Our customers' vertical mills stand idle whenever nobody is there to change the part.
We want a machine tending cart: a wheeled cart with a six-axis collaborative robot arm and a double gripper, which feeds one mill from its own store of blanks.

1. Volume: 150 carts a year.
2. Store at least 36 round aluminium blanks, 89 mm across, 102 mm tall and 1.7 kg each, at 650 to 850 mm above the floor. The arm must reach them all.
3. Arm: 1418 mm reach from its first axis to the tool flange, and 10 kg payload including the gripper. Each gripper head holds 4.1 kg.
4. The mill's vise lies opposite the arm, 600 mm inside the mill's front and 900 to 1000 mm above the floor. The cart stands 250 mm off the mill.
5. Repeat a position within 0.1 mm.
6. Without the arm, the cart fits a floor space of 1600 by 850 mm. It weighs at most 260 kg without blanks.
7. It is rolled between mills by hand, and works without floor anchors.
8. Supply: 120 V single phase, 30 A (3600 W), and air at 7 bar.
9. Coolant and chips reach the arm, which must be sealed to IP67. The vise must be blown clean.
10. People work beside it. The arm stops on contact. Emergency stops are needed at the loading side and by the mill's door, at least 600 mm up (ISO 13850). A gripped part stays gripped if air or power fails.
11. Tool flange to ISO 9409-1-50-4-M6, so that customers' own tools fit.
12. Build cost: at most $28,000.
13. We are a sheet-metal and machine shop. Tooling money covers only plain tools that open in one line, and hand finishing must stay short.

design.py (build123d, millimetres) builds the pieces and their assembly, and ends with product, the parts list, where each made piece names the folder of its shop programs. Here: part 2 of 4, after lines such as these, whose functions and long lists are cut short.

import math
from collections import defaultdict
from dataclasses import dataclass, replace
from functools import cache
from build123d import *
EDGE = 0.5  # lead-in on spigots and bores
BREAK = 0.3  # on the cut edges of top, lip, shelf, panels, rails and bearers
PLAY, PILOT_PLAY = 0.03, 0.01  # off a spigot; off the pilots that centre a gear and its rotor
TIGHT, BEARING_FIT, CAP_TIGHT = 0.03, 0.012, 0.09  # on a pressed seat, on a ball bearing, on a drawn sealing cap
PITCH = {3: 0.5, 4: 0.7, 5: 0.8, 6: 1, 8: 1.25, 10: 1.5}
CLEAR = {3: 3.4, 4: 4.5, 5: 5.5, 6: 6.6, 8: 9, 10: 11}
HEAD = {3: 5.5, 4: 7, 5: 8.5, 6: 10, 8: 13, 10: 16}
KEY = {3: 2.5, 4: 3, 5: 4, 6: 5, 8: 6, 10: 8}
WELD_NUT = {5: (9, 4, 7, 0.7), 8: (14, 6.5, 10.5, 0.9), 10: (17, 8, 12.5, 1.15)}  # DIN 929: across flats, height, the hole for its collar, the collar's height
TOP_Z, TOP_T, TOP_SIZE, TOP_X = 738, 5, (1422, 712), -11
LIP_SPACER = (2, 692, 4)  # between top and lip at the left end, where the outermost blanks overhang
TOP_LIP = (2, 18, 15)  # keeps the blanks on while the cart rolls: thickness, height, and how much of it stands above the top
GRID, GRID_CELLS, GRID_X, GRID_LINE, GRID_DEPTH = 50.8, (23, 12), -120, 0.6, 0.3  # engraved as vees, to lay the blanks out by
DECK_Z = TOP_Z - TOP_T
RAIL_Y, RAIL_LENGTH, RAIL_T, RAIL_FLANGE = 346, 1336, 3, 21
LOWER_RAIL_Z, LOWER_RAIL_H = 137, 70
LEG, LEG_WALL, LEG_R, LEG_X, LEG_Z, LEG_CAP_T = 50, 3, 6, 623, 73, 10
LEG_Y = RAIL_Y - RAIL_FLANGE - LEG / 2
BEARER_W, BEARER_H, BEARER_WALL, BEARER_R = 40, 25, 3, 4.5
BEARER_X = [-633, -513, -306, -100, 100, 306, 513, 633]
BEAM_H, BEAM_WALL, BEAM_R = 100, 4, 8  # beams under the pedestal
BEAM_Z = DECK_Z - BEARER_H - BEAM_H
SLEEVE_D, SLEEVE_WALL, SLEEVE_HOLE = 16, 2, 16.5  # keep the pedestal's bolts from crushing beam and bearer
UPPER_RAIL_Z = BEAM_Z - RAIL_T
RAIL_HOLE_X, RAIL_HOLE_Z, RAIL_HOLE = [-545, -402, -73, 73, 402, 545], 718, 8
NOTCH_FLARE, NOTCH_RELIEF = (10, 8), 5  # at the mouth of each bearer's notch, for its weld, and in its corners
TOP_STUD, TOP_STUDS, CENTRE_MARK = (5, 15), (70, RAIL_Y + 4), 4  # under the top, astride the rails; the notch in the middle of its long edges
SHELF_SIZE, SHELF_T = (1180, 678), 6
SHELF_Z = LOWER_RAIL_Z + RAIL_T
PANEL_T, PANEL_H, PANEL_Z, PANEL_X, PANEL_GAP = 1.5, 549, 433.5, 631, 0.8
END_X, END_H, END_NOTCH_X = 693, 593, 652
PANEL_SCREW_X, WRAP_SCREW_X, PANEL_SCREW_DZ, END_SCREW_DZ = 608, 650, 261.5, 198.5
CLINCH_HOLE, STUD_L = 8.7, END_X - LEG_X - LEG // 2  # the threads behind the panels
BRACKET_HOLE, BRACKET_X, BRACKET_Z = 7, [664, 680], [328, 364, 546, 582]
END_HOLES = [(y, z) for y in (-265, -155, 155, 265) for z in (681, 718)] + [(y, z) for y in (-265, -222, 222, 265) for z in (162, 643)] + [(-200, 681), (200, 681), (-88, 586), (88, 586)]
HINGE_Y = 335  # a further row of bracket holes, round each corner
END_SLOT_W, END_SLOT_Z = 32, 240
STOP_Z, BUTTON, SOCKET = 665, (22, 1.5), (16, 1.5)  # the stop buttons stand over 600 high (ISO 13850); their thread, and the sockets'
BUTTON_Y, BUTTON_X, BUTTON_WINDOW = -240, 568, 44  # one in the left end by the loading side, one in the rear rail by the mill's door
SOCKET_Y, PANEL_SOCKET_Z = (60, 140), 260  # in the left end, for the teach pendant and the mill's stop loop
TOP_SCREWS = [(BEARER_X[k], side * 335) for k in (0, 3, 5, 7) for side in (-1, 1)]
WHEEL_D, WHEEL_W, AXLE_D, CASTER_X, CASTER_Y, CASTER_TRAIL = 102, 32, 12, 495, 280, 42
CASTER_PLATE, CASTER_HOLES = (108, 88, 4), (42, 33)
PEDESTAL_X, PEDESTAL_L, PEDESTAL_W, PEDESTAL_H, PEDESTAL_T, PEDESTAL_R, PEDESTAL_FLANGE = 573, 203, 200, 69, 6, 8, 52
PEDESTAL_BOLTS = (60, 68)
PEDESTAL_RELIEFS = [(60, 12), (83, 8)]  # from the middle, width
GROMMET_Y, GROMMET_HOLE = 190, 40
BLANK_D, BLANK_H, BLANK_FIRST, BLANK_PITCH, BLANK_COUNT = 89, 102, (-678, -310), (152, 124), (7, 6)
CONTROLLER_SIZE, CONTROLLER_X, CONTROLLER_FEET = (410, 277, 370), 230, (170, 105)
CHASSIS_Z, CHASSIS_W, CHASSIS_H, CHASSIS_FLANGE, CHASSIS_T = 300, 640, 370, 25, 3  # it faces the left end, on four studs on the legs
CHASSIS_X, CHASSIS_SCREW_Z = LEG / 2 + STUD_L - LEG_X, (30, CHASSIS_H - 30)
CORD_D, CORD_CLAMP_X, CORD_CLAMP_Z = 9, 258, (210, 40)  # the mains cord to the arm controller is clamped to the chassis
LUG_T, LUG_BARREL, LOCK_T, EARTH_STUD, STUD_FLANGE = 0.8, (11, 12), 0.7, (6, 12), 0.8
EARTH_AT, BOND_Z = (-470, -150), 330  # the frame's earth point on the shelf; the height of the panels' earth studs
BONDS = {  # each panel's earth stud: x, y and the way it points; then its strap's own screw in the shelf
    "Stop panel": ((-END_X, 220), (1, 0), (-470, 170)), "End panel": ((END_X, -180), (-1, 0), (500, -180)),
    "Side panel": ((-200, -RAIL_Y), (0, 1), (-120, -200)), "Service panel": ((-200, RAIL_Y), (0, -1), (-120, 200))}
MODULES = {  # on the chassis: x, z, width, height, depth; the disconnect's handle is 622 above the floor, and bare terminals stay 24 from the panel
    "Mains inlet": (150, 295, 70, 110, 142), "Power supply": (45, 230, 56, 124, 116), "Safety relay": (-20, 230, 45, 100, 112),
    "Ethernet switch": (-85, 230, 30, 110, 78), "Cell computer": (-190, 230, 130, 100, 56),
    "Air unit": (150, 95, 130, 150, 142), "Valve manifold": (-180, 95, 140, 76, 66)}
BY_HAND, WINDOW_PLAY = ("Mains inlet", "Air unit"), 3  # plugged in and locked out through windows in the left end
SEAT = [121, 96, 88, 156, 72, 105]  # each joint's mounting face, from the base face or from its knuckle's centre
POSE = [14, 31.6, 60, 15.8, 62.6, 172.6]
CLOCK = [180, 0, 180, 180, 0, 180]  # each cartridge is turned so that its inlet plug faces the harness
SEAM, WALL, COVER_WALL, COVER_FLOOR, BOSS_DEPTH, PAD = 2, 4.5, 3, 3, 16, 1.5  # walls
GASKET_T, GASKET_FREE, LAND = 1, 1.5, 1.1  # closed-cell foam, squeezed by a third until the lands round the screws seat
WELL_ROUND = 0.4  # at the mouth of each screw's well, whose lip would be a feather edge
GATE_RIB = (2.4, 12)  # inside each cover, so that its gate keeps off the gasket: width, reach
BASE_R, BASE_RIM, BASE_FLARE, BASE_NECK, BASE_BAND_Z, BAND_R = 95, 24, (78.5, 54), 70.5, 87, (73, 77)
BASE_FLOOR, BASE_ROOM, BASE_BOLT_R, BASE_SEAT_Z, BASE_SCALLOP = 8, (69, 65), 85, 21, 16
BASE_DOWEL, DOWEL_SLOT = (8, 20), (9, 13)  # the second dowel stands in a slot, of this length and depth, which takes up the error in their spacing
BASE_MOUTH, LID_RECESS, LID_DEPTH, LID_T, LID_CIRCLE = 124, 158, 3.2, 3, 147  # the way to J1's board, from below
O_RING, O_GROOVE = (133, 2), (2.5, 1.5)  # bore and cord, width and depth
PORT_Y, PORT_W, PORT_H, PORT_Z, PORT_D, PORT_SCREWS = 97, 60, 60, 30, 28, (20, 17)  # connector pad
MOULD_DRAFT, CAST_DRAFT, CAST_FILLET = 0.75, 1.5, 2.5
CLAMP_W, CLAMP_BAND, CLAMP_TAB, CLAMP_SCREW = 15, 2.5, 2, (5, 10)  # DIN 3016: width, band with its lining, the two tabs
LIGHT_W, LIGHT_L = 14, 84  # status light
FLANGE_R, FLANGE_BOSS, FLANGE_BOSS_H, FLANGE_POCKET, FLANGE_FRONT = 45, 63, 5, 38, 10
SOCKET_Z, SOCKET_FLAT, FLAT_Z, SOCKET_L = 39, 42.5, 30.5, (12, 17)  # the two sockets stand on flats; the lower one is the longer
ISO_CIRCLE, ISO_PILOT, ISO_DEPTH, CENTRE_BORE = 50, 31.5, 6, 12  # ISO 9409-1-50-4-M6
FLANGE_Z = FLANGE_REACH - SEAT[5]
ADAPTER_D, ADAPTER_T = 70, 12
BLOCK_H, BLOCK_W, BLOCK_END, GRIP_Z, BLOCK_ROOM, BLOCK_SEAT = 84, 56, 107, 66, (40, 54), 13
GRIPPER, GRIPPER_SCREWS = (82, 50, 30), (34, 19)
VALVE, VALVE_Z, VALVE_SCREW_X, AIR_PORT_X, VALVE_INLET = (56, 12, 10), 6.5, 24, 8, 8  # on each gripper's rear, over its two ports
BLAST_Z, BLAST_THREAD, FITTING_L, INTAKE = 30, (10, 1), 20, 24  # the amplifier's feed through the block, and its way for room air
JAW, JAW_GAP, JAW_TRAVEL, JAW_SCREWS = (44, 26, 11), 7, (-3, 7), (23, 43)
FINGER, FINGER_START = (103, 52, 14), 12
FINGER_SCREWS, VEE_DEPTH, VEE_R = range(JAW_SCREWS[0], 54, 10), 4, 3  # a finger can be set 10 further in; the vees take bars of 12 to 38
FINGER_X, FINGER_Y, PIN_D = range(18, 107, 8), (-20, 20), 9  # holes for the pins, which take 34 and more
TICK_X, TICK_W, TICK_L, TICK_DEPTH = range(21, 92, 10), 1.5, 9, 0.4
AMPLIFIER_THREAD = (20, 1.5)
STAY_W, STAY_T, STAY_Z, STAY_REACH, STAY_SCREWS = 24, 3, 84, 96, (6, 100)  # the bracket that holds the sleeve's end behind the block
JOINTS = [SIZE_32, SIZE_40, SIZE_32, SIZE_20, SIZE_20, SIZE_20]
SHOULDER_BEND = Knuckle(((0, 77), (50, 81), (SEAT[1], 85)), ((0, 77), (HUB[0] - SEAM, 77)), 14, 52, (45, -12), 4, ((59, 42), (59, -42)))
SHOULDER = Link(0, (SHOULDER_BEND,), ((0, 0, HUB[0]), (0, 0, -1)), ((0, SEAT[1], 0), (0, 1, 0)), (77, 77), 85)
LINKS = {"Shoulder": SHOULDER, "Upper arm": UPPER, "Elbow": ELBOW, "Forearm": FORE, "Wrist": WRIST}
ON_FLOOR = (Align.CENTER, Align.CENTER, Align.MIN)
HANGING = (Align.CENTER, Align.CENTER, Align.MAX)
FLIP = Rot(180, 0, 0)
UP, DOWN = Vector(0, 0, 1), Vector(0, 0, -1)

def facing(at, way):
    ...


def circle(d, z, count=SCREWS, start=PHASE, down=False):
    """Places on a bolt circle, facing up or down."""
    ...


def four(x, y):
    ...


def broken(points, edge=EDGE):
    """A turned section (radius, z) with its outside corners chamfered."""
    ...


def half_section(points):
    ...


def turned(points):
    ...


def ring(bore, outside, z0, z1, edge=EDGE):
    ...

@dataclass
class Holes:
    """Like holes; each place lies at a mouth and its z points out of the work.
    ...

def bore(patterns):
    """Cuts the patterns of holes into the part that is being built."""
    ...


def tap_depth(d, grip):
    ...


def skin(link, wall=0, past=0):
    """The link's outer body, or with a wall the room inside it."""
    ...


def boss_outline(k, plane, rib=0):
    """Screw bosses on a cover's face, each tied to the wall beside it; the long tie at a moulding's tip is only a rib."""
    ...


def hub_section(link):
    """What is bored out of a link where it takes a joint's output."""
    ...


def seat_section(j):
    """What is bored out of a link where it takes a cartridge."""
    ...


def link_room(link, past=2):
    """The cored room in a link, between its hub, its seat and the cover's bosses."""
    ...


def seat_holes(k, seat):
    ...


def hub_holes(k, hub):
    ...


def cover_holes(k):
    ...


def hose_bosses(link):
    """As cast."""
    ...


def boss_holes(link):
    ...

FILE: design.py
@cache
def make_link(link):
    with BuildPart() as part:
        add(skin(link))
        add(link_room(link), mode=Mode.SUBTRACT)
        for boss in hose_bosses(link):
            add(boss)
        for k in link.knuckles:
            split(bisect_by=k.face, keep=Keep.BOTTOM)
        add(link.hub * turned(hub_section(link)), mode=Mode.SUBTRACT)
        add(link.seat * turned(seat_section(JOINTS[link.joint + 1])), mode=Mode.SUBTRACT)
        if link.band:
            add(link.seat * ring(2 * link.band[1], 160, -link.band[0], 1, 0), mode=Mode.SUBTRACT)
        bore(hub_holes(link.joint, link.hub) + seat_holes(link.joint + 1, link.seat) + boss_holes(link) + [holes for k in link.knuckles for holes in cover_holes(k)])
    return part.part


@cache
def make_band(link):
    with BuildPart() as part:
        add(skin(link))
        split(bisect_by=Plane(link.seat).offset(-link.band[0]), keep=Keep.TOP)
        add(link.seat * ring(0, 2 * link.band[1] + 0.4, -link.band[0] - 1, 1, 0), mode=Mode.SUBTRACT)
    return part.part


@cache
def cover_outside(link, k):
    """The skin beyond the cover's rim, with the drafted wells of the screws."""
    head, slope = (HEAD[k.thread] + 1) / 2, math.tan(math.radians(MOULD_DRAFT))
    well = turned([(0, -1), (CLEAR[k.thread] / 2, -1), (CLEAR[k.thread] / 2, COVER_FLOOR), (head, COVER_FLOOR), (head + 90 * slope, COVER_FLOOR + 90), (0, COVER_FLOOR + 90)])
    with BuildPart() as part:
        add(k.rim.inverse() * skin(link))
        split(bisect_by=Plane.XY, keep=Keep.TOP)
        with Locations(*k.spots):
            add(well, mode=Mode.SUBTRACT)
    return part.part


def well_mouths(cover, k):
    """The edges in which the screws' wells run out into the skin."""
    return [e for e in cover.edges().filter_by(GeomType.BSPLINE) if any(math.dist(tuple(e @ 0.5)[:2], at) < HEAD[k.thread] / 2 + 1.1 for at in k.spots)]


def gate_y(link, k):
    return round(cover_outside(link, k).bounding_box().min.Y) + GATE_RIB[1]


@cache
def cover_room(link, k):
    with BuildPart() as room:
        add(k.rim.inverse() * skin(link, COVER_WALL, 2))
        split(bisect_by=Plane.XY.offset(-GASKET_T), keep=Keep.TOP)
        for boss in boss_outline(k, Plane.XY.offset(-2), COVER_WALL).faces():
            extrude(boss, 90, taper=-MOULD_DRAFT, mode=Mode.SUBTRACT)
        with BuildSketch(Plane.XY.offset(GASKET_T)):
            SlotCenterPoint((0, gate_y(link, k) - GATE_RIB[1]), (0, gate_y(link, k) + 0.2), GATE_RIB[0] + 0.2)
        extrude(amount=50, taper=-MOULD_DRAFT, mode=Mode.SUBTRACT)
    return room.part


def light_window(play=0):
    with BuildPart() as window:
        with BuildSketch(Plane.XY.offset(-2)):
            SlotOverall(LIGHT_L - play, LIGHT_W - play, rotation=90)
        extrude(amount=100, taper=-MOULD_DRAFT)
    return window.part


def cover_lands(link, k):
    """They pass through the gasket and take the screws' force; the gate's peg stands with them."""
    with BuildPart() as lands:
        with BuildSketch():
            with Locations(*k.spots):
                Circle(CLEAR[k.thread] / 2 + LAND)
                Circle(CLEAR[k.thread] / 2, mode=Mode.SUBTRACT)
        extrude(amount=-GASKET_T)
        with Locations((0, gate_y(link, k), 0)):
            Cylinder(GATE_RIB[0] / 2, 2 * GASKET_T)
    return lands.part


@cache
def make_cover(link, k):
    with BuildPart() as part:
        add(cover_outside(link, k))
        add(cover_room(link, k), mode=Mode.SUBTRACT)
        add(cover_lands(link, k))
        if link is SHOULDER:
            add(light_window(), mode=Mode.SUBTRACT)
        fillet(well_mouths(part, k), WELL_ROUND)
    return part.part


def lamp_place():
    """Under the crown of the status lens."""
    crown = (SHOULDER_BEND.barrel[0][1] - SHOULDER_BEND.crown) * math.sqrt(2) + SHOULDER_BEND.crown + SHOULDER_BEND.cut[1]
    return Pos(0, 0, crown - 12)


@cache
def make_status_lens():
    with BuildPart() as part:
        add(light_window(0.3))
        add(cover_outside(SHOULDER, SHOULDER_BEND), mode=Mode.INTERSECT)
        add(cover_room(SHOULDER, SHOULDER_BEND), mode=Mode.SUBTRACT)
        with Locations(lamp_place() * Pos(0, 0, 1)):
            Cylinder(4.5, 8.5, align=ON_FLOOR)
            Cylinder(2.55, 8, align=ON_FLOOR, mode=Mode.SUBTRACT)
    return part.part


@cache
def make_gasket(link, k):
    with BuildPart() as part:
        extrude(make_cover(link, k).faces().filter_by(Plane.XY).sort_by(SortBy.AREA)[-1], GASKET_FREE, dir=UP)
    return part.part


# ---------------------------------------------------------------- base and flange unit
def base_body(stock=0):
    """The base before it is hollowed; as cast it has a drafted neck, and stock on its two ends and on its pad."""
    slope, top = math.tan(math.radians(CAST_DRAFT)), SEAT[0] + stock
    neck = [(BAND_R[0] - slope * (top - BASE_BAND_Z), top)] if stock else [(BASE_NECK, BASE_BAND_Z), (BASE_NECK, top)]
    rim, pad = (BASE_R - slope * BASE_RIM, BASE_RIM), PORT_W / 2 + slope * (PORT_H + stock)
    with BuildPart() as part:
        with BuildSketch(Plane.XZ):
            with BuildLine():
                Polyline((BAND_R[0], BASE_BAND_Z), *neck, (0, top), (0, -stock), (BASE_R + slope * stock, -stock), rim)
                ThreePointArc(rim, BASE_FLARE, (BAND_R[0], BASE_BAND_Z))
            make_face()
        revolve(axis=Axis.Z)
        with BuildSketch(Plane.XY.offset(-stock)):
            with Locations((0, PORT_Y + stock + pad - PORT_W / 2)):
                Rectangle(2 * pad, 42, align=(Align.CENTER, Align.MAX))
        extrude(amount=PORT_H + stock, taper=CAST_DRAFT)
        if not stock:
            split(bisect_by=Plane.XZ.offset(-PORT_Y), keep=Keep.TOP)
    return part.part


def base_room():
    top = SEAT[0] - JOINTS[0].seat_length
    with BuildPart() as part:
        revolve(half_section([(0, BASE_FLOOR), (BASE_ROOM[0], BASE_FLOOR), (BASE_ROOM[1], top), (0, top)]), Axis.Z)
        fillet(part.edges().filter_by(GeomType.CIRCLE), 4)
    return part.part


def base_holes():
    port = lambda x, z: facing((x, PORT_Y, PORT_Z + z), (0, 1, 0))
    return [Holes("flat", BASE_SCALLOP, 0, circle(2 * BASE_BOLT_R, BASE_SEAT_Z, 4, 45) + circle(2 * BASE_BOLT_R, BASE_SEAT_Z, 2, 0) + circle(2 * BASE_BOLT_R, BASE_SEAT_Z, 1, 270), over=45),
            Holes("plain", CLEAR[8], BASE_SEAT_Z, circle(2 * BASE_BOLT_R, 0, 4, 45, True)),
            Holes("ream", BASE_DOWEL[0], BASE_SEAT_Z + 1, circle(2 * BASE_BOLT_R, 0, 2, 0, True)),
            Holes("thread", 8, BASE_SEAT_Z, circle(2 * BASE_BOLT_R, 0, 1, 270, True)),
            Holes("flat", PORT_D, PORT_Y - 63, [port(0, 0)]),
            Holes("tap", 4, tap_depth(4, 8), [port(x, z) for x, z in four(*PORT_SCREWS)]),
            Holes("tap", 3, tap_depth(3, 10 - LID_T), circle(LID_CIRCLE, LID_DEPTH, down=True))]


@cache
def make_base():
    with BuildPart() as part:
        add(base_body())
        add(base_room(), mode=Mode.SUBTRACT)
        add(Pos(0, 0, SEAT[0]) * turned(seat_section(JOINTS[0])), mode=Mode.SUBTRACT)
        add(ring(0, BASE_MOUTH, 0, BASE_FLOOR + 1, 0), mode=Mode.SUBTRACT)
        add(ring(0, LID_RECESS, 0, LID_DEPTH, 0), mode=Mode.SUBTRACT)
        add(ring(sum(O_RING) - O_GROOVE[0], sum(O_RING) + O_GROOVE[0], 0, LID_DEPTH + O_GROOVE[1], 0), mode=Mode.SUBTRACT)
        bore(seat_holes(0, Pos(0, 0, SEAT[0])) + base_holes())
        with BuildSketch():
            with Locations((-BASE_BOLT_R, 0)):
                SlotOverall(DOWEL_SLOT[0], BASE_DOWEL[0])
        extrude(amount=DOWEL_SLOT[1], mode=Mode.SUBTRACT)
    return part.part


def base_lid_holes():
    places = circle(LID_CIRCLE, LID_T)
    return [Holes("plain", CLEAR[3], LID_T, places), Holes("sink", 2.24 * 3, 0, places)]


@cache
def make_base_lid():
    with BuildPart() as part:
        Cylinder(LID_RECESS / 2 - 0.4, LID_T, align=ON_FLOOR)
        bore(base_lid_holes())
    return part.part


@cache
def make_o_ring():
    with BuildPart() as part:
        Torus(sum(O_RING) / 2, O_RING[1] / 2)
    return part.part


@cache
def make_base_band():
    return turned([(BASE_NECK + 0.2, BASE_BAND_Z), (BAND_R[0], BASE_BAND_Z), (BAND_R[1], SEAT[0]), (BASE_NECK + 0.2, SEAT[0])])


@cache
def make_connector_box():
    with BuildPart() as part:
        Box(PORT_W - 6, PORT_H - 12, 4, align=ON_FLOOR)
        with BuildSketch(Plane.XY.offset(4)):
            RectangleRounded(31, PORT_H - 12, 4)
        extrude(amount=22)
        Cylinder(12, 40, align=ON_FLOOR)
        bore([Holes("plain", CLEAR[4], 4, [Pos(x, y, 4) for x, y in four(*PORT_SCREWS)])])
    return part.part


def flange_unit_section():
    j = JOINTS[5]
    shoulder, floor, pilot, skirt = FLANGE_Z - FLANGE_BOSS_H, FLANGE_Z - FLANGE_FRONT, j.roller[0] / 2, j.flange[0] / 2 + 1
    return broken([(skirt, SEAM), (FLANGE_R, SEAM), (FLANGE_R, shoulder), (FLANGE_BOSS / 2, shoulder), (FLANGE_BOSS / 2, FLANGE_Z), (ISO_PILOT / 2, FLANGE_Z), (ISO_PILOT / 2, FLANGE_Z - ISO_DEPTH),
                   (CENTRE_BORE / 2, FLANGE_Z - ISO_DEPTH), (CENTRE_BORE / 2, floor), (FLANGE_POCKET / 2, floor), (FLANGE_POCKET / 2, j.out + 4), (pilot, j.out + 4), (pilot, j.out), (skirt, j.out)])


def flange_unit_holes():
    j = JOINTS[5]
    web, sides = j.out + j.web, [facing((s * SOCKET_FLAT, 0, SOCKET_Z), (s, 0, 0)) for s in (-1, 1)]
    return [Holes("flat", HEAD[j.rim.d] + 0.5, FLANGE_Z - web, j.rim.at(FLANGE_Z)), Holes("plain", CLEAR[j.rim.d], j.web, j.rim.at(web)),
            Holes("ream", j.dowel[0], j.dowel[1] - j.ring_flange + 0.5, [Rot(0, 0, CLOCK[5]) * p for p in j.rim.dowel(j.out, True)]),
            Holes("tap", 6, tap_depth(6, 10), circle(ISO_CIRCLE, FLANGE_Z, 4, 45)), Holes("ream", 6, 8, circle(ISO_CIRCLE, FLANGE_Z, 1, 0)),
            Holes("tap", 8, 9, sides, 1), Holes("plain", 7, SOCKET_FLAT + 1 - FLANGE_POCKET / 2, sides)]


@cache
def make_flange_unit():
    with BuildPart() as part:
        revolve(half_section(flange_unit_section()), Axis.Z)
        with Locations(*((side * (SOCKET_FLAT + FLANGE_R), 0, FLAT_Z) for side in (-1, 1))):
            Box(2 * FLANGE_R, 2 * FLANGE_R, FLANGE_Z, align=ON_FLOOR, mode=Mode.SUBTRACT)
        bore(flange_unit_holes())
    return part.part


@cache
def make_tool_socket(length):
    with BuildPart() as part:
        with BuildSketch():
            RegularPolygon(5.5, 6, major_radius=False)
        extrude(amount=5)
        Cylinder(4, length, align=ON_FLOOR)
        Cylinder(4, 7, align=HANGING)
    return part.part


@cache
def make_sealing_cap():
    r, h = (CENTRE_BORE + CAP_TIGHT) / 2, FLANGE_FRONT - ISO_DEPTH - 0.5
    return turned([(0, 0), (r - 0.8, 0), (r, 0.8), (r, h), (r - 0.8, h), (r - 0.8, 0.8), (0, 0.8)])


# ---------------------------------------------------------------- double gripper: along +z from the tool flange, x through the two grippers
def adapter_section():
    spigot = (ISO_PILOT - PLAY) / 2
    return broken([(CENTRE_BORE / 2, -4), (spigot, -4), (spigot, 0), (ADAPTER_D / 2, 0), (ADAPTER_D / 2, ADAPTER_T), (spigot, ADAPTER_T), (spigot, ADAPTER_T + 4), (CENTRE_BORE / 2, ADAPTER_T + 4)])


def adapter_holes():
    return [Holes("plain", CLEAR[6], ADAPTER_T, circle(ISO_CIRCLE, ADAPTER_T, 4, 45)), Holes("plain", 6.1, ADAPTER_T, circle(ISO_CIRCLE, ADAPTER_T, 1, 0))]


@cache
def make_adapter():
    with BuildPart() as part:
        revolve(half_section(adapter_section()), Axis.Z)
        bore(adapter_holes())
    return part.part


def gripper_place(side):
    """A gripper's seat on the block: its z points away from the block, its x along the stroke and its y to the rear."""
    return Plane((side * BLOCK_H / 2, 0, GRIP_Z), (0, 0, -side), (side, 0, 0)).location


AMPLIFIER_PLACE = Plane((0, -BLOCK_W / 2, GRIP_Z), (0, 0, -1), (0, -1, 0)).location
BLAST_PLACE = Plane((0, BLOCK_W / 2, BLAST_Z), (1, 0, 0), (0, 1, 0)).location
VALVE_PLACE = Plane((0, GRIPPER[1] / 2, VALVE_Z), (1, 0, 0), (0, 1, 0)).location
STAY_LINE = [(BLOCK_W / 2 + STAY_T / 2, BLOCK_END), (BLOCK_W / 2 + STAY_T / 2, STAY_Z + STAY_T / 2), (BLOCK_W / 2 + STAY_REACH + 10, STAY_Z + STAY_T / 2)]
STAY_CLAMP = Plane((0, BLOCK_W / 2 + STAY_REACH, STAY_Z), (0, -1, 0), DOWN).location
BLOCK_WALL, BLOCK_CORNER = (BLOCK_W - BLOCK_ROOM[0]) / 2, 8.5


def stay_screws(lift=0):
    return [facing((side * STAY_SCREWS[0], BLOCK_W / 2 + lift, STAY_SCREWS[1]), (0, 1, 0)) for side in (-1, 1)]


def block_holes():
    return [Holes("flat", HEAD[6] + 1, BLOCK_END - ADAPTER_T - BLOCK_SEAT, circle(ISO_CIRCLE, BLOCK_END, 4, 45)),
            Holes("plain", CLEAR[6], BLOCK_SEAT, circle(ISO_CIRCLE, ADAPTER_T, 4, 45, True)), Holes("flat", 6.1, 8, circle(ISO_CIRCLE, ADAPTER_T, 1, 0, True)),
            Holes("tap", BLAST_THREAD[0], 10, [BLAST_PLACE], BLAST_THREAD[1]), Holes("plain", 6, BLOCK_W, [BLAST_PLACE]),
            Holes("plain", INTAKE, BLOCK_WALL, [facing((0, BLOCK_W / 2, GRIP_Z), (0, 1, 0))]),
            Holes("tap", 5, tap_depth(5, 10), [gripper_place(s) * Pos(x, y) for s in (-1, 1) for x, y in four(*GRIPPER_SCREWS)]),
            Holes("thread", AMPLIFIER_THREAD[0], BLOCK_WALL, [AMPLIFIER_PLACE], AMPLIFIER_THREAD[1]), Holes("tap", 4, tap_depth(4, 10 - STAY_T), stay_screws())]


@cache
def make_gripper_block():
    with BuildPart() as part:
        with Locations((0, 0, ADAPTER_T)):
            Box(BLOCK_H, BLOCK_W, BLOCK_END - ADAPTER_T, align=ON_FLOOR)
        with BuildSketch(Plane.YZ):
            with Locations((0, GRIP_Z)):
                RectangleRounded(*BLOCK_ROOM, BLOCK_CORNER)
        extrude(amount=BLOCK_H / 2, both=True, mode=Mode.SUBTRACT)
        revolve(half_section([(0, ADAPTER_T), (ISO_PILOT / 2 + EDGE, ADAPTER_T), (ISO_PILOT / 2, ADAPTER_T + EDGE), (ISO_PILOT / 2, ADAPTER_T + 5), (0, ADAPTER_T + 5)]), Axis.Z, mode=Mode.SUBTRACT)
        bore(block_holes())
    return part.part


SLIDER = (5, 30)  # a jaw's foot in the gripper's tee slot, from the middle
RACK, RACK_GAP = (42, 7, 8), 0.5  # the piston with its rack under each jaw


def gripper_ports():
    return [Holes("thread", 3, 8, [VALVE_PLACE * Pos(s * VALVE_SCREW_X, 0) for s in (-1, 1)]), Holes("flat", 2.5, 8, [VALVE_PLACE * Pos(s * AIR_PORT_X, 2) for s in (-1, 1)])]


@cache
def make_gripper_body():
    length, width, height = GRIPPER
    with BuildPart() as part:
        Box(length, width, height, align=ON_FLOOR)
        for side in (-1, 1):
            with Locations((side * (SLIDER[0] + SLIDER[1] + sum(JAW_TRAVEL)) / 2, 0, 16)):
                run = SLIDER[1] - SLIDER[0] + JAW_TRAVEL[1] - JAW_TRAVEL[0]
                Box(run, 24.1, 8.1, align=ON_FLOOR, mode=Mode.SUBTRACT)
                Box(run, 16.1, height, align=ON_FLOOR, mode=Mode.SUBTRACT)
            with Locations((0, side * (RACK[1] + RACK_GAP) / 2, 16)):
                Box(2 * (SLIDER[1] + JAW_TRAVEL[1]), RACK[1] + 0.1, RACK[2], align=HANGING, mode=Mode.SUBTRACT)
            with Locations((0, side * width / 2, 17)):
                Box(40, 1, 19, mode=Mode.SUBTRACT)
            with Locations(*((side * length / 2, y, 15) for y in (-15, 15))):
                Cylinder(8, 2, rotation=(0, 90, 0), mode=Mode.SUBTRACT)
            with Locations(*((x, side * width / 2, 26) for x in (-25, 25))):
                Cylinder(2, 6, rotation=(90, 0, 0), mode=Mode.SUBTRACT)
        heads = [Pos(x, y, height) for x, y in four(*GRIPPER_SCREWS)]
        bore([Holes("plain", CLEAR[5], height, heads), Holes("flat", 9.5, 10, heads), *gripper_ports()])
    return part.part


JAW_TOP = GRIPPER[2] + JAW[2]


def jaw_holes():
    return [Holes("thread", 5, JAW[2] - 0.3, [Pos(x, 0, JAW_TOP) for x in JAW_SCREWS])]


@cache
def make_gripper_jaw():
    with BuildPart() as part:
        with Locations((sum(SLIDER) / 2, 0, 16.05)):
            Box(SLIDER[1] - SLIDER[0], 24, 8, align=ON_FLOOR)
            Box(SLIDER[1] - SLIDER[0], 16, 15, align=ON_FLOOR)
        with Locations((SLIDER[1] - RACK[0] / 2, (RACK[1] + RACK_GAP) / 2, 16 - RACK_GAP)):
            Box(RACK[0], RACK[1], RACK[2] - RACK_GAP - 0.05, align=HANGING)
        with Locations((sum(SLIDER) / 2, (RACK[1] + RACK_GAP) / 2, 15.5)):
            Box(SLIDER[1] - SLIDER[0], RACK[1], 2)
        with Locations(((JAW_GAP + JAW[0]) / 2, 0, JAW_TOP)):
            Box(JAW[0], JAW[1], JAW[2] - 0.3, align=HANGING)
        bore(jaw_holes())
    return part.part


FINGER_SEAT, VEE_SPREAD = 7, math.tan(math.radians(60))


def finger_holes():
    top = FINGER[2]
    return [Holes("flat", 9, top - FINGER_SEAT, [Pos(x, 0, top) for x in FINGER_SCREWS]), Holes("plain", CLEAR[5], FINGER_SEAT, [Pos(x, 0, FINGER_SEAT) for x in FINGER_SCREWS]),
            Holes("thread", 5, top, [Pos(x, y, top) for x in FINGER_X for y in FINGER_Y])]


@cache
def make_finger():
    length, width, height = FINGER
    with BuildPart() as part:
        with Locations((FINGER_START + length / 2, 0, 0)):
            Box(length, width, height, align=ON_FLOOR)
        with BuildSketch() as vee:
            Polygon((FINGER_START + VEE_DEPTH, 0), *((FINGER_START - VEE_DEPTH, side * 2 * VEE_DEPTH * VEE_SPREAD) for side in (1, -1)), align=None)
            fillet(vee.vertices().sort_by(Axis.X)[-1], VEE_R)
        extrude(amount=height, mode=Mode.SUBTRACT)
        with BuildSketch(Plane.XZ.offset(width / 2), Plane.XZ.offset(-width / 2)):
            with Locations(*((x, height - 2 - TICK_L / 2) for x in TICK_X)):
                SlotOverall(TICK_L, TICK_W, rotation=90)
        extrude(amount=TICK_DEPTH, both=True, mode=Mode.SUBTRACT)
        bore(finger_holes())
    return part.part


@cache
def make_finger_pin():
    with BuildPart() as part:
        revolve(half_section([(0, -9), (2.5, -9), (2.5, 0), (3.8, 0), (3.8, 9), (PIN_D / 2, 10), (PIN_D / 2, 13), (0, 13)]), Axis.Z)
        add(socket(4, 13, 3), mode=Mode.SUBTRACT)
    return part.part


@cache
def make_air_amplifier():
    """Its hollow screw clamps the feed arm, like a banjo, with a face seal over the block's passage; the throat is open to the rear."""
    arm = GRIP_Z - BLAST_Z
    with BuildPart() as part:
        with BuildSketch():
            with Locations((28, 0)):
                SlotOverall(34, 19)
        extrude(amount=7)
        revolve(half_section(broken([(7, -10), (AMPLIFIER_THREAD[0] / 2, -10), (AMPLIFIER_THREAD[0] / 2, 0), (19, 0), (19, 10), (15, 14), (15, 27), (11, 27), (7, 6)], 1)), Axis.Z)
        with Locations((arm, 0, 0)):
            Cylinder(3, 5, align=ON_FLOOR, mode=Mode.SUBTRACT)
        with Locations((arm / 2, 0, 3.5)):
            Box(arm, 8, 3, mode=Mode.SUBTRACT)
    return part.part


@cache
def make_air_fitting():
    with BuildPart() as part:
        add(socket(14, 6, 6))
        Cylinder(6.8, FITTING_L, align=ON_FLOOR)
        Cylinder(BLAST_THREAD[0] / 2, 8, align=HANGING)
        Cylinder(3, 2 * FITTING_L, mode=Mode.SUBTRACT)
    return part.part


@cache
def make_check_valve():
    """Each side opens only while the other is fed, so the jaws stay shut if the air fails or a tube splits."""
    with BuildPart() as part:
        Box(*VALVE, align=ON_FLOOR)
        with GridLocations(2 * AIR_PORT_X, 0, 2, 1):
            Cylinder(4.5, VALVE[2] + VALVE_INLET, align=ON_FLOOR)
        with GridLocations(2 * VALVE_SCREW_X, 0, 2, 1):
            Cylinder(CLEAR[3] / 2, VALVE[2], align=ON_FLOOR, mode=Mode.SUBTRACT)
    return part.part


def clamp_centre(d):
    """Of what a P-clamp holds, from its screw: across, and up."""
    return d / 2 + CLAMP_BAND + 6, d / 2 + CLAMP_BAND


@cache
def make_p_clamp(d):
    """Drawn shut, its band and lining as one"""
    across, up = clamp_centre(d)
    with BuildPart() as part:
        with BuildSketch(Plane.YZ):
            with Locations((-6, 0)):
                Rectangle(across + 6, CLAMP_TAB, align=Align.MIN)
            with Locations((across, up)):
                Circle(up)
                Circle(d / 2, mode=Mode.SUBTRACT)
        extrude(amount=CLAMP_W / 2, both=True)
        bore([Holes("plain", CLEAR[CLAMP_SCREW[0]], CLAMP_TAB, [Pos(0, 0, CLAMP_TAB)])])
    return part.part


def hose_stay_holes():
    return [Holes("thread", CLAMP_SCREW[0], STAY_T, [STAY_CLAMP])]


@cache
def make_hose_stay():
    with BuildPart() as part:
        extrude(folded(STAY_LINE, STAY_T, STAY_T, Plane.YZ), STAY_W / 2, dir=(1, 0, 0), both=True)
        bore([Holes("plain", CLEAR[4], STAY_T, stay_screws(STAY_T)), *hose_stay_holes()])
    return part.part


# ---------------------------------------------------------------- cart
def box_tube(w, h, wall, r, length):
    """A hollow section along y, centred."""
    with BuildPart() as part:
        with BuildSketch(Plane.XZ):
            RectangleRounded(w, h, r)
            RectangleRounded(w - 2 * wall, h - 2 * wall, r - wall, mode=Mode.SUBTRACT)
        extrude(amount=length / 2, both=True)
    return part.part


def folded(points, t, r, plane):
    """The section of a folded sheet, from the corners of its middle line."""
    with BuildSketch(plane) as section:
        with BuildLine() as line:
            FilletPolyline(*points, radius=r + t / 2)
        trace(line_width=t)
    return section.sketch


def cut_edges(sheet, t):
    """Where the narrow cut faces of a sheet piece meet its two sides."""
    narrow = sheet.faces().filter_by(lambda f: 2 * f.area / sum(e.length for e in f.edges()) < t)
    sides = set((sheet.faces() - narrow).edges())
    return [e for e in narrow.edges() if e in sides]


LEG_TOP = DECK_Z - BEARER_H
LEG_SPAN, BEAM_SPAN = 2 * LEG_Y - LEG, SHELF_SIZE[1]


@cache
def make_leg():
    with BuildPart() as part:
        with BuildSketch(Plane.XY.offset(LEG_Z)):
            RectangleRounded(LEG, LEG, LEG_R)
            RectangleRounded(LEG - 2 * LEG_WALL, LEG - 2 * LEG_WALL, LEG_R - LEG_WALL, mode=Mode.SUBTRACT)
        extrude(amount=LEG_TOP - LEG_Z)
    return part.part


def leg_cap_holes():
    return [Holes("thread", 10, LEG_CAP_T, [Pos(0, 0, LEG_CAP_T)])]


@cache
def make_leg_cap():
    with BuildPart() as part:
        with BuildSketch():
            RectangleRounded(LEG, LEG, LEG_R)
        extrude(amount=LEG_CAP_T)
        bore(leg_cap_holes())
    return part.part


def tie_vent():
    """Lets the air out while the second end is welded."""
    return [Holes("plain", 4, LEG_WALL, [Pos(0, 0, -LEG / 2) * FLIP])]


@cache
def make_cross_tie():
    with BuildPart() as part:
        add(box_tube(LEG, LEG, LEG_WALL, LEG_R, LEG_SPAN))
        bore(tie_vent())
    return part.part


@cache
def make_crush_sleeve():
    with BuildPart() as part:
        with BuildSketch():
            Circle(SLEEVE_D / 2)
            Circle(SLEEVE_D / 2 - SLEEVE_WALL, mode=Mode.SUBTRACT)
        extrude(amount=DECK_Z - BEAM_Z)
    return part.part


def beam_holes(x):
    return [Holes("plain", SLEEVE_D + 0.1, BEAM_WALL + 1, [facing((x, j * PEDESTAL_BOLTS[1], i * BEAM_H / 2), (0, 0, i)) for i, j in four(1, 1)])]


END_BEAM, INNER_BEAM = (LEG_SPAN, BEARER_X[-1] - LEG_X), (BEAM_SPAN, 0)  # length, place of the bolts across


@cache
def make_beam(length, x):
    with BuildPart() as part:
        add(box_tube(LEG, BEAM_H, BEAM_WALL, BEAM_R, length))
        bore(beam_holes(x))
    return part.part


def bearer_holes():
    return [Holes("plain", SLEEVE_HOLE, BEARER_H, [Pos(0, s * PEDESTAL_BOLTS[1], BEARER_H / 2) for s in (-1, 1)]),
            Holes("plain", WELD_NUT[5][2], BEARER_WALL, [Pos(0, y, BEARER_H / 2) for _, y in TOP_SCREWS[:2]])]


@cache
def make_bearer():
    with BuildPart() as part:
        add(box_tube(BEARER_W, BEARER_H, BEARER_WALL, BEARER_R, 2 * RAIL_Y))
        chamfer(part.faces().filter_by(Plane.XZ).edges(), BREAK)
        bore(bearer_holes())
    return part.part


def rail_holes(z):
    """The rails have their outer face at y = 0 and their flanges toward +y."""
    return [Holes("plain", CLINCH_HOLE, RAIL_T, [facing((s * x, 0, z), (0, -1, 0)) for s in (-1, 1) for x in (PANEL_SCREW_X, WRAP_SCREW_X)])]


UPPER_RAIL_LINE = [(RAIL_T / 2, DECK_Z), (RAIL_T / 2, UPPER_RAIL_Z + RAIL_T / 2), (RAIL_FLANGE, UPPER_RAIL_Z + RAIL_T / 2)]

LOWER_RAIL_LINE = [(RAIL_FLANGE, LOWER_RAIL_Z + LOWER_RAIL_H - RAIL_T / 2), (RAIL_T / 2, LOWER_RAIL_Z + LOWER_RAIL_H - RAIL_T / 2), (RAIL_T / 2, LOWER_RAIL_Z + RAIL_T / 2), (RAIL_FLANGE, LOWER_RAIL_Z + RAIL_T / 2)]
NOTCH_W = BEARER_W + 0.6


@cache
def make_upper_rail():
    with BuildPart() as part:
        extrude(folded(UPPER_RAIL_LINE, RAIL_T, RAIL_T, Plane.YZ), RAIL_LENGTH / 2, dir=(1, 0, 0), both=True)
        with BuildSketch(Plane.XZ):
            with Locations(*((x, DECK_Z) for x in BEARER_X)):
                Rectangle(NOTCH_W, 2 * BEARER_H)
                Polygon(*((side * (NOTCH_W / 2 + NOTCH_FLARE[0] * top), NOTCH_FLARE[1] * (top - 1)) for side, top in ((-1, 1), (-1, 0), (1, 0), (1, 1))), align=None)
            with Locations(*((x + side * NOTCH_W / 2, DECK_Z - BEARER_H) for x in BEARER_X for side in (-1, 1))):
                Circle(NOTCH_RELIEF / 2)
            with Locations(*((x, RAIL_HOLE_Z) for x in RAIL_HOLE_X)):
                Circle(RAIL_HOLE / 2)
            with Locations((-BUTTON_X, STOP_Z)):
                Circle(BUTTON[0] / 2 + 0.2)
        extrude(amount=-RAIL_T, mode=Mode.SUBTRACT)
        chamfer(cut_edges(part, RAIL_T), BREAK)
        bore(rail_holes(PANEL_Z + PANEL_SCREW_DZ))
    return part.part


@cache
def make_lower_rail():
    with BuildPart() as part:
        extrude(folded(LOWER_RAIL_LINE, RAIL_T, RAIL_T, Plane.YZ), RAIL_LENGTH / 2, dir=(1, 0, 0), both=True)
        chamfer(cut_edges(part, RAIL_T), BREAK)
        bore(rail_holes(PANEL_Z - PANEL_SCREW_DZ))
    return part.part


CASTER_SCREWS = [(x + a, y + b) for x, y in four(CASTER_X, CASTER_Y) for a, b in four(*CASTER_HOLES)]
CONTROLLER_SCREWS = [(CONTROLLER_X + x, y) for x, y in four(*CONTROLLER_FEET)]
EARTH_POINTS = [EARTH_AT, *(at for _, _, at in BONDS.values())]


def shelf_holes():
    return [Holes("thread", 6, SHELF_T, [Pos(x, y, SHELF_T) for x, y in EARTH_POINTS])]


@cache
def make_shelf():
    with BuildPart() as part:
        with BuildSketch():
            RectangleRounded(*SHELF_SIZE, 6)
            with Locations(*CONTROLLER_SCREWS, *CASTER_SCREWS):
                Circle(CLEAR[8] / 2, mode=Mode.SUBTRACT)
        extrude(amount=SHELF_T)
        chamfer(cut_edges(part, SHELF_T), BREAK)
        bore(shelf_holes())
    return part.part


PANEL_HOLE = 8


def long_panel():
    """What front and rear share."""
    with BuildSketch() as blank:
        RectangleRounded(2 * PANEL_X, PANEL_H, 2)
        with Locations(*four(PANEL_SCREW_X, PANEL_SCREW_DZ)):
            Circle(PANEL_HOLE / 2, mode=Mode.SUBTRACT)
    return blank.sketch


@cache
def make_side_panel():
    with BuildPart() as part:
        extrude(long_panel(), PANEL_T)
        chamfer(cut_edges(part, PANEL_T), BREAK)
    return part.part


@cache
def make_service_panel():
    """The rear one; its y points down."""
    with BuildPart() as part:
        extrude(long_panel(), PANEL_T)
        with BuildSketch():
            with Locations((BUTTON_X, PANEL_Z - STOP_Z)):
                Circle(BUTTON_WINDOW / 2)
        extrude(amount=PANEL_T, mode=Mode.SUBTRACT)
        chamfer(cut_edges(part, PANEL_T), BREAK)
    return part.part


WRAP_X = PANEL_X + PANEL_GAP
END_PANEL_LINE = [(WRAP_X, -RAIL_Y - PANEL_T / 2), (END_X + PANEL_T / 2, -RAIL_Y - PANEL_T / 2), (END_X + PANEL_T / 2, RAIL_Y + PANEL_T / 2), (WRAP_X, RAIL_Y + PANEL_T / 2)]


@cache
def wrapped_panel():
    """What the two ends share, centred in height."""
    with BuildPart() as part:
        extrude(folded(END_PANEL_LINE, PANEL_T, PANEL_T, Plane.XY), END_H / 2, dir=UP, both=True)
        with BuildSketch(Plane.XZ):
            with Locations(*((WRAP_X, s * END_H / 2) for s in (-1, 1))):
                Rectangle(2 * (END_NOTCH_X - WRAP_X), END_H - PANEL_H)
            with Locations(*((WRAP_SCREW_X, s * PANEL_SCREW_DZ) for s in (-1, 1))):
                Circle(PANEL_HOLE / 2)
            with Locations(*((x, z - PANEL_Z) for x in BRACKET_X for z in BRACKET_Z)):
                Circle(BRACKET_HOLE / 2)
        extrude(amount=RAIL_Y + 5, both=True, mode=Mode.SUBTRACT)
        with BuildSketch(Plane.YZ.offset(END_X)):
            with Locations(*four(LEG_Y, END_SCREW_DZ)):
                Circle(PANEL_HOLE / 2)
        extrude(amount=PANEL_T, mode=Mode.SUBTRACT)
    return part.part


@cache
def make_end_panel():
    with BuildPart() as part:
        add(wrapped_panel())
        with BuildSketch(Plane.YZ.offset(END_X)):
            with Locations(*((y, z - PANEL_Z) for y, z in END_HOLES + [(side * HINGE_Y, z) for side in (-1, 1) for z in BRACKET_Z])):
                Circle(BRACKET_HOLE / 2)
            SlotCenterPoint((0, -END_H / 2), (0, END_SLOT_Z - PANEL_Z), END_SLOT_W)
        extrude(amount=PANEL_T, mode=Mode.SUBTRACT)
        chamfer(cut_edges(part, PANEL_T), BREAK)
    return part.part


@cache
def make_stop_panel():
    """The left end, upside down. It closes the mains wiring in, so it has only the holes of the stop button and the sockets, and the lockouts' windows."""
    with BuildPart() as part:
        add(wrapped_panel())
        with BuildSketch(Plane.YZ.offset(END_X)):
            with Locations((BUTTON_Y, PANEL_Z - STOP_Z)):
                Circle(BUTTON[0] / 2 + 0.2)
            with Locations(*((y, PANEL_Z - PANEL_SOCKET_Z) for y in SOCKET_Y)):
                Circle(SOCKET[0] / 2 + 0.2)
            for x, z, width, height, _ in (MODULES[name] for name in BY_HAND):
                with Locations((-x, PANEL_Z - CHASSIS_Z - z)):
                    RectangleRounded(width + 2 * WINDOW_PLAY, height + 2 * WINDOW_PLAY, 6)
        extrude(amount=PANEL_T, mode=Mode.SUBTRACT)
        chamfer(cut_edges(part, PANEL_T), BREAK)
    return part.part


TOP_BOLTS = [(PEDESTAL_X + x, y) for x, y in four(*PEDESTAL_BOLTS)]


def top_holes():
    places = [Pos(x, y, TOP_T) for x, y in TOP_SCREWS]
    return [Holes("plain", CLEAR[5], TOP_T, places), Holes("sink", 11.2, 0, places)]


@cache
def make_infeed_top():
    with BuildPart() as part:
        with BuildSketch():
            with Locations((TOP_X, 0)):
                RectangleRounded(*TOP_SIZE, 6)
            with Locations(*TOP_BOLTS):
                Circle(6, mode=Mode.SUBTRACT)
            with Locations((PEDESTAL_X, GROMMET_Y)):
                Circle(GROMMET_HOLE / 2, mode=Mode.SUBTRACT)
            with Locations(*((TOP_X, side * TOP_SIZE[1] / 2) for side in (-1, 1))):
                Circle(CENTRE_MARK / 2, mode=Mode.SUBTRACT)
        extrude(amount=TOP_T)
        chamfer(cut_edges(part, TOP_T), BREAK)
        bore(top_holes())
        for plane, (across, along) in ((Plane.XZ, GRID_CELLS), (Plane.YZ, GRID_CELLS[::-1])):
            with BuildSketch(Plane(Pos(GRID_X, 0, TOP_T) * plane.location)):
                with GridLocations(GRID, 0, across + 1, 1):
                    Polygon((0, -GRID_DEPTH), (GRID_LINE, GRID_DEPTH), (-GRID_LINE, GRID_DEPTH), align=None)
            extrude(amount=along * GRID / 2, both=True, mode=Mode.SUBTRACT)
    return part.part


LIP_X, LIP_Y, LIP_START = (TOP_SIZE[0] + LIP_SPACER[0] + TOP_LIP[0]) / 2, (TOP_SIZE[1] + TOP_LIP[0]) / 2, (CENTRE_MARK + LIP_SPACER[0]) / 2
TOP_LIP_LINE = [(LIP_START, -LIP_Y), (LIP_X, -LIP_Y), (LIP_X, LIP_Y), (LIP_START, LIP_Y)]


@cache
def make_top_lip():
    """One half; the two leave the centre marks open."""
    with BuildPart() as part:
        extrude(folded(TOP_LIP_LINE, TOP_LIP[0], TOP_LIP[0], Plane.XY), TOP_LIP[1], dir=UP)
        chamfer(cut_edges(part, TOP_LIP[0]), BREAK)
    return part.part


@cache
def make_lip_spacer():
    with BuildPart() as part:
        Box(*LIP_SPACER, align=(Align.MAX, Align.CENTER, Align.MAX))
    return part.part


PEDESTAL_SIDE = (PEDESTAL_W - PEDESTAL_T) / 2
PEDESTAL_LINE = [(s * y, z) for s in (-1, 1) for y, z in [(PEDESTAL_W / 2 - PEDESTAL_FLANGE, PEDESTAL_T / 2), (PEDESTAL_SIDE, PEDESTAL_T / 2), (PEDESTAL_SIDE, PEDESTAL_H - PEDESTAL_T / 2)][::-s]]
RELIEF = PEDESTAL_T + PEDESTAL_R + 1  # how far a relief reaches from the corner


def pedestal_holes():
    return [Holes("plain", WELD_NUT[8][2], PEDESTAL_T, circle(2 * BASE_BOLT_R, PEDESTAL_H, 4, 45)), Holes("ream", BASE_DOWEL[0], PEDESTAL_T, circle(2 * BASE_BOLT_R, PEDESTAL_H, 2, 0)),
            Holes("plain", WELD_NUT[10][2], PEDESTAL_T, [Pos(x, y) * FLIP for x, y in four(*PEDESTAL_BOLTS)])]


@cache
def make_pedestal():
    with BuildPart() as part:
        extrude(folded(PEDESTAL_LINE, PEDESTAL_T, PEDESTAL_R, Plane.YZ), PEDESTAL_L / 2, dir=(1, 0, 0), both=True)
        for (x, width), z in [(PEDESTAL_RELIEFS[0], 0), *((relief, PEDESTAL_H) for relief in PEDESTAL_RELIEFS)]:
            with Locations(*((a, b, z) for a, b in four(x, PEDESTAL_W / 2))):
                Box(width, 2 * RELIEF, 2 * RELIEF, mode=Mode.SUBTRACT)
        bore(pedestal_holes())
    return part.part


CHASSIS_LINE = [(CHASSIS_FLANGE, CHASSIS_H - CHASSIS_T / 2), (CHASSIS_T / 2, CHASSIS_H - CHASSIS_T / 2), (CHASSIS_T / 2, CHASSIS_T / 2), (CHASSIS_FLANGE, CHASSIS_T / 2)]
CHASSIS_SCREWS = [facing((side * LEG_Y, CHASSIS_T, z), (0, 1, 0)) for side in (-1, 1) for z in CHASSIS_SCREW_Z]
CORD_CLAMPS = [Plane((CORD_CLAMP_X, 0, z), UP, (0, -1, 0)).location for z in CORD_CLAMP_Z]


def chassis_holes():
    return [Holes("thread", CLAMP_SCREW[0], CHASSIS_T, CORD_CLAMPS)]


def module_screws(name):
    x, z, _, height, _ = MODULES[name]
    return [(x, z + s * (height / 2 - 12)) for s in (-1, 1)]


@cache
def make_chassis():
    with BuildPart() as part:
        extrude(folded(CHASSIS_LINE, CHASSIS_T, CHASSIS_T, Plane.YZ), CHASSIS_W / 2, dir=(1, 0, 0), both=True)
        bore([Holes("plain", PANEL_HOLE, CHASSIS_T, CHASSIS_SCREWS), *chassis_holes(),
              Holes("plain", CLEAR[4], CHASSIS_T, [facing((x, 0, z), (0, -1, 0)) for name in MODULES for x, z in module_screws(name)])])
    return part.part


@cache
def make_blank():
    with BuildPart() as part:
        Cylinder(BLANK_D / 2, BLANK_H, align=ON_FLOOR)
    return part.part


# ---------------------------------------------------------------- cart: bought pieces
def module_holes(name):
    return [Holes("thread", 4, 9, [facing((x, 0, z), (0, 1, 0)) for x, z in module_screws(name)])]


@cache
def make_module(name):
    x, z, width, height, depth = MODULES[name]
    with BuildPart() as part:
        with BuildSketch(Plane.XZ):
            with Locations((x, z)):
                RectangleRounded(width, height, 3)
        extrude(amount=depth - 10)
        with BuildSketch(Plane.XZ.offset(depth - 10)):
            with Locations((x, z)):
                if name in BY_HAND:  # two gauges, lockout valve and coupling; disconnect and inlet
                    with GridLocations(width / 2, height / 2, width // 65, 2):
                        Circle(21)
                else:
                    with GridLocations(22, 0, int(width // 22), 1):
                        Rectangle(16, height - 30)
        extrude(amount=10)
        bore(module_holes(name))
    return part.part


BUTTON_DEPTH, SOCKET_DEPTH = 42, 16


@cache
def make_stop_button():
    """Mushroom, collar, threaded barrel and contacts as one"""
    r = BUTTON[0] / 2
    return turned([(0, -BUTTON_DEPTH), (r - 1.5, -BUTTON_DEPTH), (r - 1.5, -14), (r, -14), (r, 0), (15, 0), (15, 10), (11, 12), (11, 20), (20, 22), (20, 28), (15, 32), (0, 34)])


@cache
def make_panel_socket():
    with BuildPart() as part:
        add(socket(20, 4, 4))
        Cylinder(7, 14, align=ON_FLOOR)
        Cylinder(SOCKET[0] / 2, SOCKET_DEPTH, align=HANGING)
    return part.part


@cache
def make_plain_nut(d, flats, height):
    with BuildPart() as part:
        add(socket(flats, height, height))
        Cylinder(d / 2, height, align=ON_FLOOR, mode=Mode.SUBTRACT)
    return part.part


@cache
def make_weld_nut(d):
    """Its collar centres it in the hole; the three projections are melted down."""
    flats, height, hole, collar = WELD_NUT[d]
    with BuildPart() as part:
        add(socket(flats, height, height))
        Cylinder(hole / 2 - 0.05, collar, align=HANGING)
        Cylinder(d / 2, 2 * height, mode=Mode.SUBTRACT)
    return part.part


@cache
def make_earth_lug():
    with BuildPart() as part:
        with BuildSketch():
            Circle(6)
            Rectangle(LUG_BARREL[0] + 3, 6, align=(Align.MIN, Align.CENTER))
            Circle(3.2, mode=Mode.SUBTRACT)
        extrude(amount=LUG_T)
        with Locations((LUG_BARREL[0], 0, 0)):
            Cylinder(2.75, LUG_BARREL[1], align=ON_FLOOR)
    return part.part


def controller_holes():
    return [Holes("thread", 8, 14, [Pos(x, y) * FLIP for x, y in four(*CONTROLLER_FEET)])]


@cache
def make_arm_controller():
    with BuildPart() as part:
        Box(*CONTROLLER_SIZE, align=ON_FLOOR)
        fillet(part.edges().filter_by(Axis.Z), 6)
        with BuildSketch(Plane.XZ.offset(CONTROLLER_SIZE[1] / 2)):
            with Locations((-80, 250)):
                with GridLocations(0, 16, 1, 8):
                    Rectangle(160, 6)
        extrude(amount=-3, mode=Mode.SUBTRACT)
        bore(controller_holes())
    return part.part


FORK_T, FORK_INSIDE, SWIVEL_Z = 3.5, WHEEL_W / 2 + 2.5, SHELF_Z - 19
FORK_STEP, FORK_STEP_Z = 2, 88  # the pressed step that stiffens each cheek
WHEEL_WEB, WHEEL_TYRE, WHEEL_WINDOWS, WINDOW_W, WINDOW_ARC = (15, 33), 40, 4, 12, 40  # radii inside and outside the web, and under the tyre; the windows between its spokes


def caster_plate():
    with BuildPart() as part:
        with BuildSketch(Plane.XY.offset(SHELF_Z)):
            RectangleRounded(*CASTER_PLATE[:2], 8)
            with Locations(*four(*CASTER_HOLES)):
                Circle(CLEAR[8] / 2, mode=Mode.SUBTRACT)
        extrude(amount=-CASTER_PLATE[2])
    return part.part


def fork(trail, top, outline, raised):
    """Two cheeks under a bridge, with the axle bolt; outline is a cheek's edge above the axle, and raised that of its step."""
    with BuildPart() as part:
        with BuildSketch(Plane.XZ):
            Polygon(*outline, align=None)
            with Locations((-trail, WHEEL_D / 2)):
                Circle(abs(outline[0][0] + trail))
        extrude(amount=FORK_INSIDE + FORK_T, both=True)
        with BuildSketch(Plane.XZ):
            Polygon(*raised, align=None)
        extrude(amount=FORK_INSIDE + FORK_T + FORK_STEP, both=True)
        with Locations((0, 0, top - FORK_T)):
            Box(300, 2 * FORK_INSIDE, 200, align=HANGING, mode=Mode.SUBTRACT)
        with BuildSketch(Plane.XZ):
            with Locations((-trail, WHEEL_D / 2)):
                Circle(AXLE_D / 2)
        extrude(amount=FORK_INSIDE + 1, both=True)
        with BuildSketch(Plane.XZ.offset(FORK_INSIDE + FORK_T), Plane.XZ.offset(-FORK_INSIDE - FORK_T - 4)):
            with Locations((-trail, WHEEL_D / 2)):
                RegularPolygon(9.5, 6, major_radius=False)
        extrude(amount=4)
    return part.part


@cache
def make_rigid_caster():
    top = SHELF_Z - CASTER_PLATE[2]
    with BuildPart() as part:
        add(caster_plate())
        add(fork(0, top, [(-22, WHEEL_D / 2), (22, WHEEL_D / 2), (24, top), (-24, top)], [(-24, FORK_STEP_Z), (24, FORK_STEP_Z), (24, top), (-24, top)]))
    return part.part


@cache
def make_swivel_plate():
    with BuildPart() as part:
        add(caster_plate())
        revolve(half_section([(0, SHELF_Z - 1), (36, SHELF_Z - 1), (36, SWIVEL_Z + 7), (28, SWIVEL_Z + 7), (28, SWIVEL_Z + 12), (30, SWIVEL_Z + 12), (30, SWIVEL_Z + 15), (0, SWIVEL_Z + 15)]), Axis.Z)
    return part.part


@cache
def make_swivel_fork():
    with BuildPart() as part:
        add(fork(CASTER_TRAIL, SWIVEL_Z, [(-CASTER_TRAIL - 15, WHEEL_D / 2), (-CASTER_TRAIL + 12, WHEEL_D / 2 - 9), (30, SWIVEL_Z - 14), (30, SWIVEL_Z), (-40, SWIVEL_Z)],
                 [(-27, WHEEL_D / 2 - 2), (28, SWIVEL_Z - 12), (28, SWIVEL_Z), (-34, SWIVEL_Z)]))
        revolve(half_section([(0, SWIVEL_Z - 2), (36, SWIVEL_Z - 2), (36, SWIVEL_Z + 6.95), (27.95, SWIVEL_Z + 6.95), (27.95, SWIVEL_Z + 12.05), (29.95, SWIVEL_Z + 12.05), (29.95, SWIVEL_Z + 14.95), (0, SWIVEL_Z + 14.95)]), Axis.Z)
    return part.part


@cache
def make_wheel():
    r, w, inside, hub = WHEEL_D / 2, WHEEL_W / 2, AXLE_D / 2 + 0.04, FORK_INSIDE - 0.2
    side = [(inside, hub), (WHEEL_WEB[0] - 1, hub), (WHEEL_WEB[0], 5), (WHEEL_WEB[1], 5), (WHEEL_WEB[1] + 1, w - 1.5), (WHEEL_TYRE, w - 1.5), (WHEEL_TYRE, w), (r - 5, w), (r - 1.5, w - 3), (r, w - 9)]
    with BuildPart() as part:
        revolve(half_section(side + [(a, -b) for a, b in side[::-1]]), Axis.Z)
        with BuildSketch():
            for k in range(WHEEL_WINDOWS):
                SlotArc(Edge.make_circle(sum(WHEEL_WEB) / 2 + 1, start_angle=0, end_angle=WINDOW_ARC), WINDOW_W, rotation=360 * k / WHEEL_WINDOWS)
        extrude(amount=w, both=True, mode=Mode.SUBTRACT)
    return part.part


FOOT_THREAD = (40, 115)


@cache
def make_levelling_foot():
    with BuildPart() as part:
        revolve(half_section([(0, 0), (24, 0), (24, 8), (21, 11), (11, 15), (7.5, 24), (7.5, 28), (5, 28), (5, FOOT_THREAD[1]), (0, FOOT_THREAD[1])]), Axis.Z)
        with BuildSketch(Plane.XY.offset(28)):
            RegularPolygon(8, 6, major_radius=False)
        extrude(amount=FOOT_THREAD[0] - 28)
    return part.part


@cache
def make_grommet():
    r = GROMMET_HOLE / 2
    return turned([(r - 4, -3), (r - 0.5, -3), (r + 1.2, 0), (r, 0), (r, TOP_T), (r + 3, TOP_T), (r + 3, TOP_T + 2), (r - 4, TOP_T + 2)])


# ---------------------------------------------------------------- standard parts
def socket(size, top, depth):
    with BuildPart() as part:
        with BuildSketch(Plane.XY.offset(top)):
            RegularPolygon(size / 2, 6, major_radius=False)
        extrude(amount=-depth)
    return part.part


@cache
def make_cap_screw(d, length):
    with BuildPart() as part:
        revolve(half_section([(0, -length), (d / 2, -length), (d / 2, 0), (HEAD[d] / 2, 0), (HEAD[d] / 2, d), (0, d)]), Axis.Z)
        add(socket(KEY[d], d, 0.55 * d), mode=Mode.SUBTRACT)
    return part.part


@cache
def make_panel_screw():
    with BuildPart() as part:
        revolve(half_section([(0, -12), (3, -12), (3, 0), (5.25, 0), (5.25, 0.5), (4.75, 1.3), (2.4, 3.3), (0, 3.3)]), Axis.Z)
        add(socket(4, 3.3, 2), mode=Mode.SUBTRACT)
    return part.part


@cache
def make_sunk_screw(d, length):
    with BuildPart() as part:
        revolve(half_section([(0, -length), (d / 2, -length), (d / 2, -0.62 * d), (1.12 * d, 0), (0, 0)]), Axis.Z)
        add(socket(d / 2 + 0.5, 0, 0.4 * d), mode=Mode.SUBTRACT)
    return part.part


@cache
def make_pedestal_bolt():
    with BuildPart() as part:
        add(socket(16, 6.4, 6.4))
        Cylinder(5, 160, align=HANGING)
    return part.part


@cache
def make_nut(d, flats, height):
    """With a nylon insert."""
    with BuildPart() as part:
        add(socket(flats, height, height))
        with Locations((0, 0, height)):
            Cone(0.47 * flats, 0.4 * flats, 0.3 * d, align=ON_FLOOR)
        Cylinder(d / 2, 2 * height, align=ON_FLOOR, mode=Mode.SUBTRACT)
    return part.part


@cache
def make_clinch_nut():
    return turned([(3, -0.9), (CLINCH_HOLE / 2, -0.9), (CLINCH_HOLE / 2, 0), (5.5, 0), (5.5, 4), (3, 4)])


def panel_stud_holes():
    return [Holes("thread", 6, 13, [Pos(0, 0, STUD_L)])]


@cache
def make_panel_stud():
    with BuildPart() as part:
        Cylinder(5, STUD_L, align=ON_FLOOR)
        bore(panel_stud_holes())
    return part.part


@cache
def make_flanged_stud(d, length):
    with BuildPart() as part:
        Cylinder(d / 2, length, align=ON_FLOOR)
        chamfer(part.edges().sort_by(Axis.Z)[-1], EDGE)
        Cylinder(d / 2 + 0.75, STUD_FLANGE, align=ON_FLOOR)
    return part.part


@cache
def make_washer(inside, outside, thickness):
    return ring(inside, outside, 0, thickness, 0)


@cache
def make_dowel(d, length):
    return ring(0, d, 0, length, 0.6)


def standoff_threads(d, length):
    return [{"male": True, "d": d, "pitch": PITCH[d], "from": [0, 0, 0], "to": [0, 0, -2 * d]}, {"male": False, "d": d, "pitch": PITCH[d], "from": [0, 0, length], "to": [0, 0, length - 2.2 * d]}]


@cache
def make_standoff(d, flats, length):
    with BuildPart() as part:
        add(socket(flats, length, length))
        Cylinder(d / 2, 2 * d, align=HANGING)
        with Locations((0, 0, length)):
            Cylinder(d / 2, 2.2 * d, align=HANGING, mode=Mode.SUBTRACT)
    return part.part


@cache
def make_status_led():
    with BuildPart() as part:
        revolve(half_section([(0, 0), (2.9, 0), (2.9, 1), (2.5, 1), (2.5, 6.1), (0, 6.1)]), Axis.Z)
        with Locations((0, 0, 6.1)):
            Sphere(2.5)
        with GridLocations(2.5, 0, 2, 1):
            Box(0.5, 0.5, 4, align=HANGING)
    return part.part


# ---------------------------------------------------------------- where everything stands
PEDESTAL = Pos(PEDESTAL_X, 0, TOP_Z)
BODIES = ["cart", "shoulder", "upper arm", "elbow", "forearm", "wrist", "tool"]
FRAMES, CASES, OUTPUTS = [PEDESTAL * Pos(0, 0, PEDESTAL_H)], [], []  # each link; each joint's fixed and turning side
for number, (seat, hub) in enumerate(zip([Pos(0, 0, SEAT[0]), *(link.seat for link in LINKS.values())], [*(link.hub for link in LINKS.values()), Location()])):
    CASES.append(FRAMES[-1] * seat * Rot(0, 0, CLOCK[number]))
    OUTPUTS.append(CASES[-1] * Rot(0, 0, POSE[number]))
    FRAMES.append(FRAMES[-1] * seat * Rot(0, 0, POSE[number]) * hub.inverse())
TOOL = FRAMES[6] * Pos(0, 0, FLANGE_Z)
CHASSIS = Pos(CHASSIS_X, 0, CHASSIS_Z) * Rot(0, 0, -90)

places, bodies, order, joins, joints, couples, drives, stops = defaultdict(list), {"cart": []}, [], [], [], [], [], []


def spot(frame, *at):
    return [round(v, 4) for v in (frame * Pos(*at)).position]


def way(frame, *along):
    return [round(v, 6) for v in ((frame * Pos(*along)).position - frame.position).normalized()]
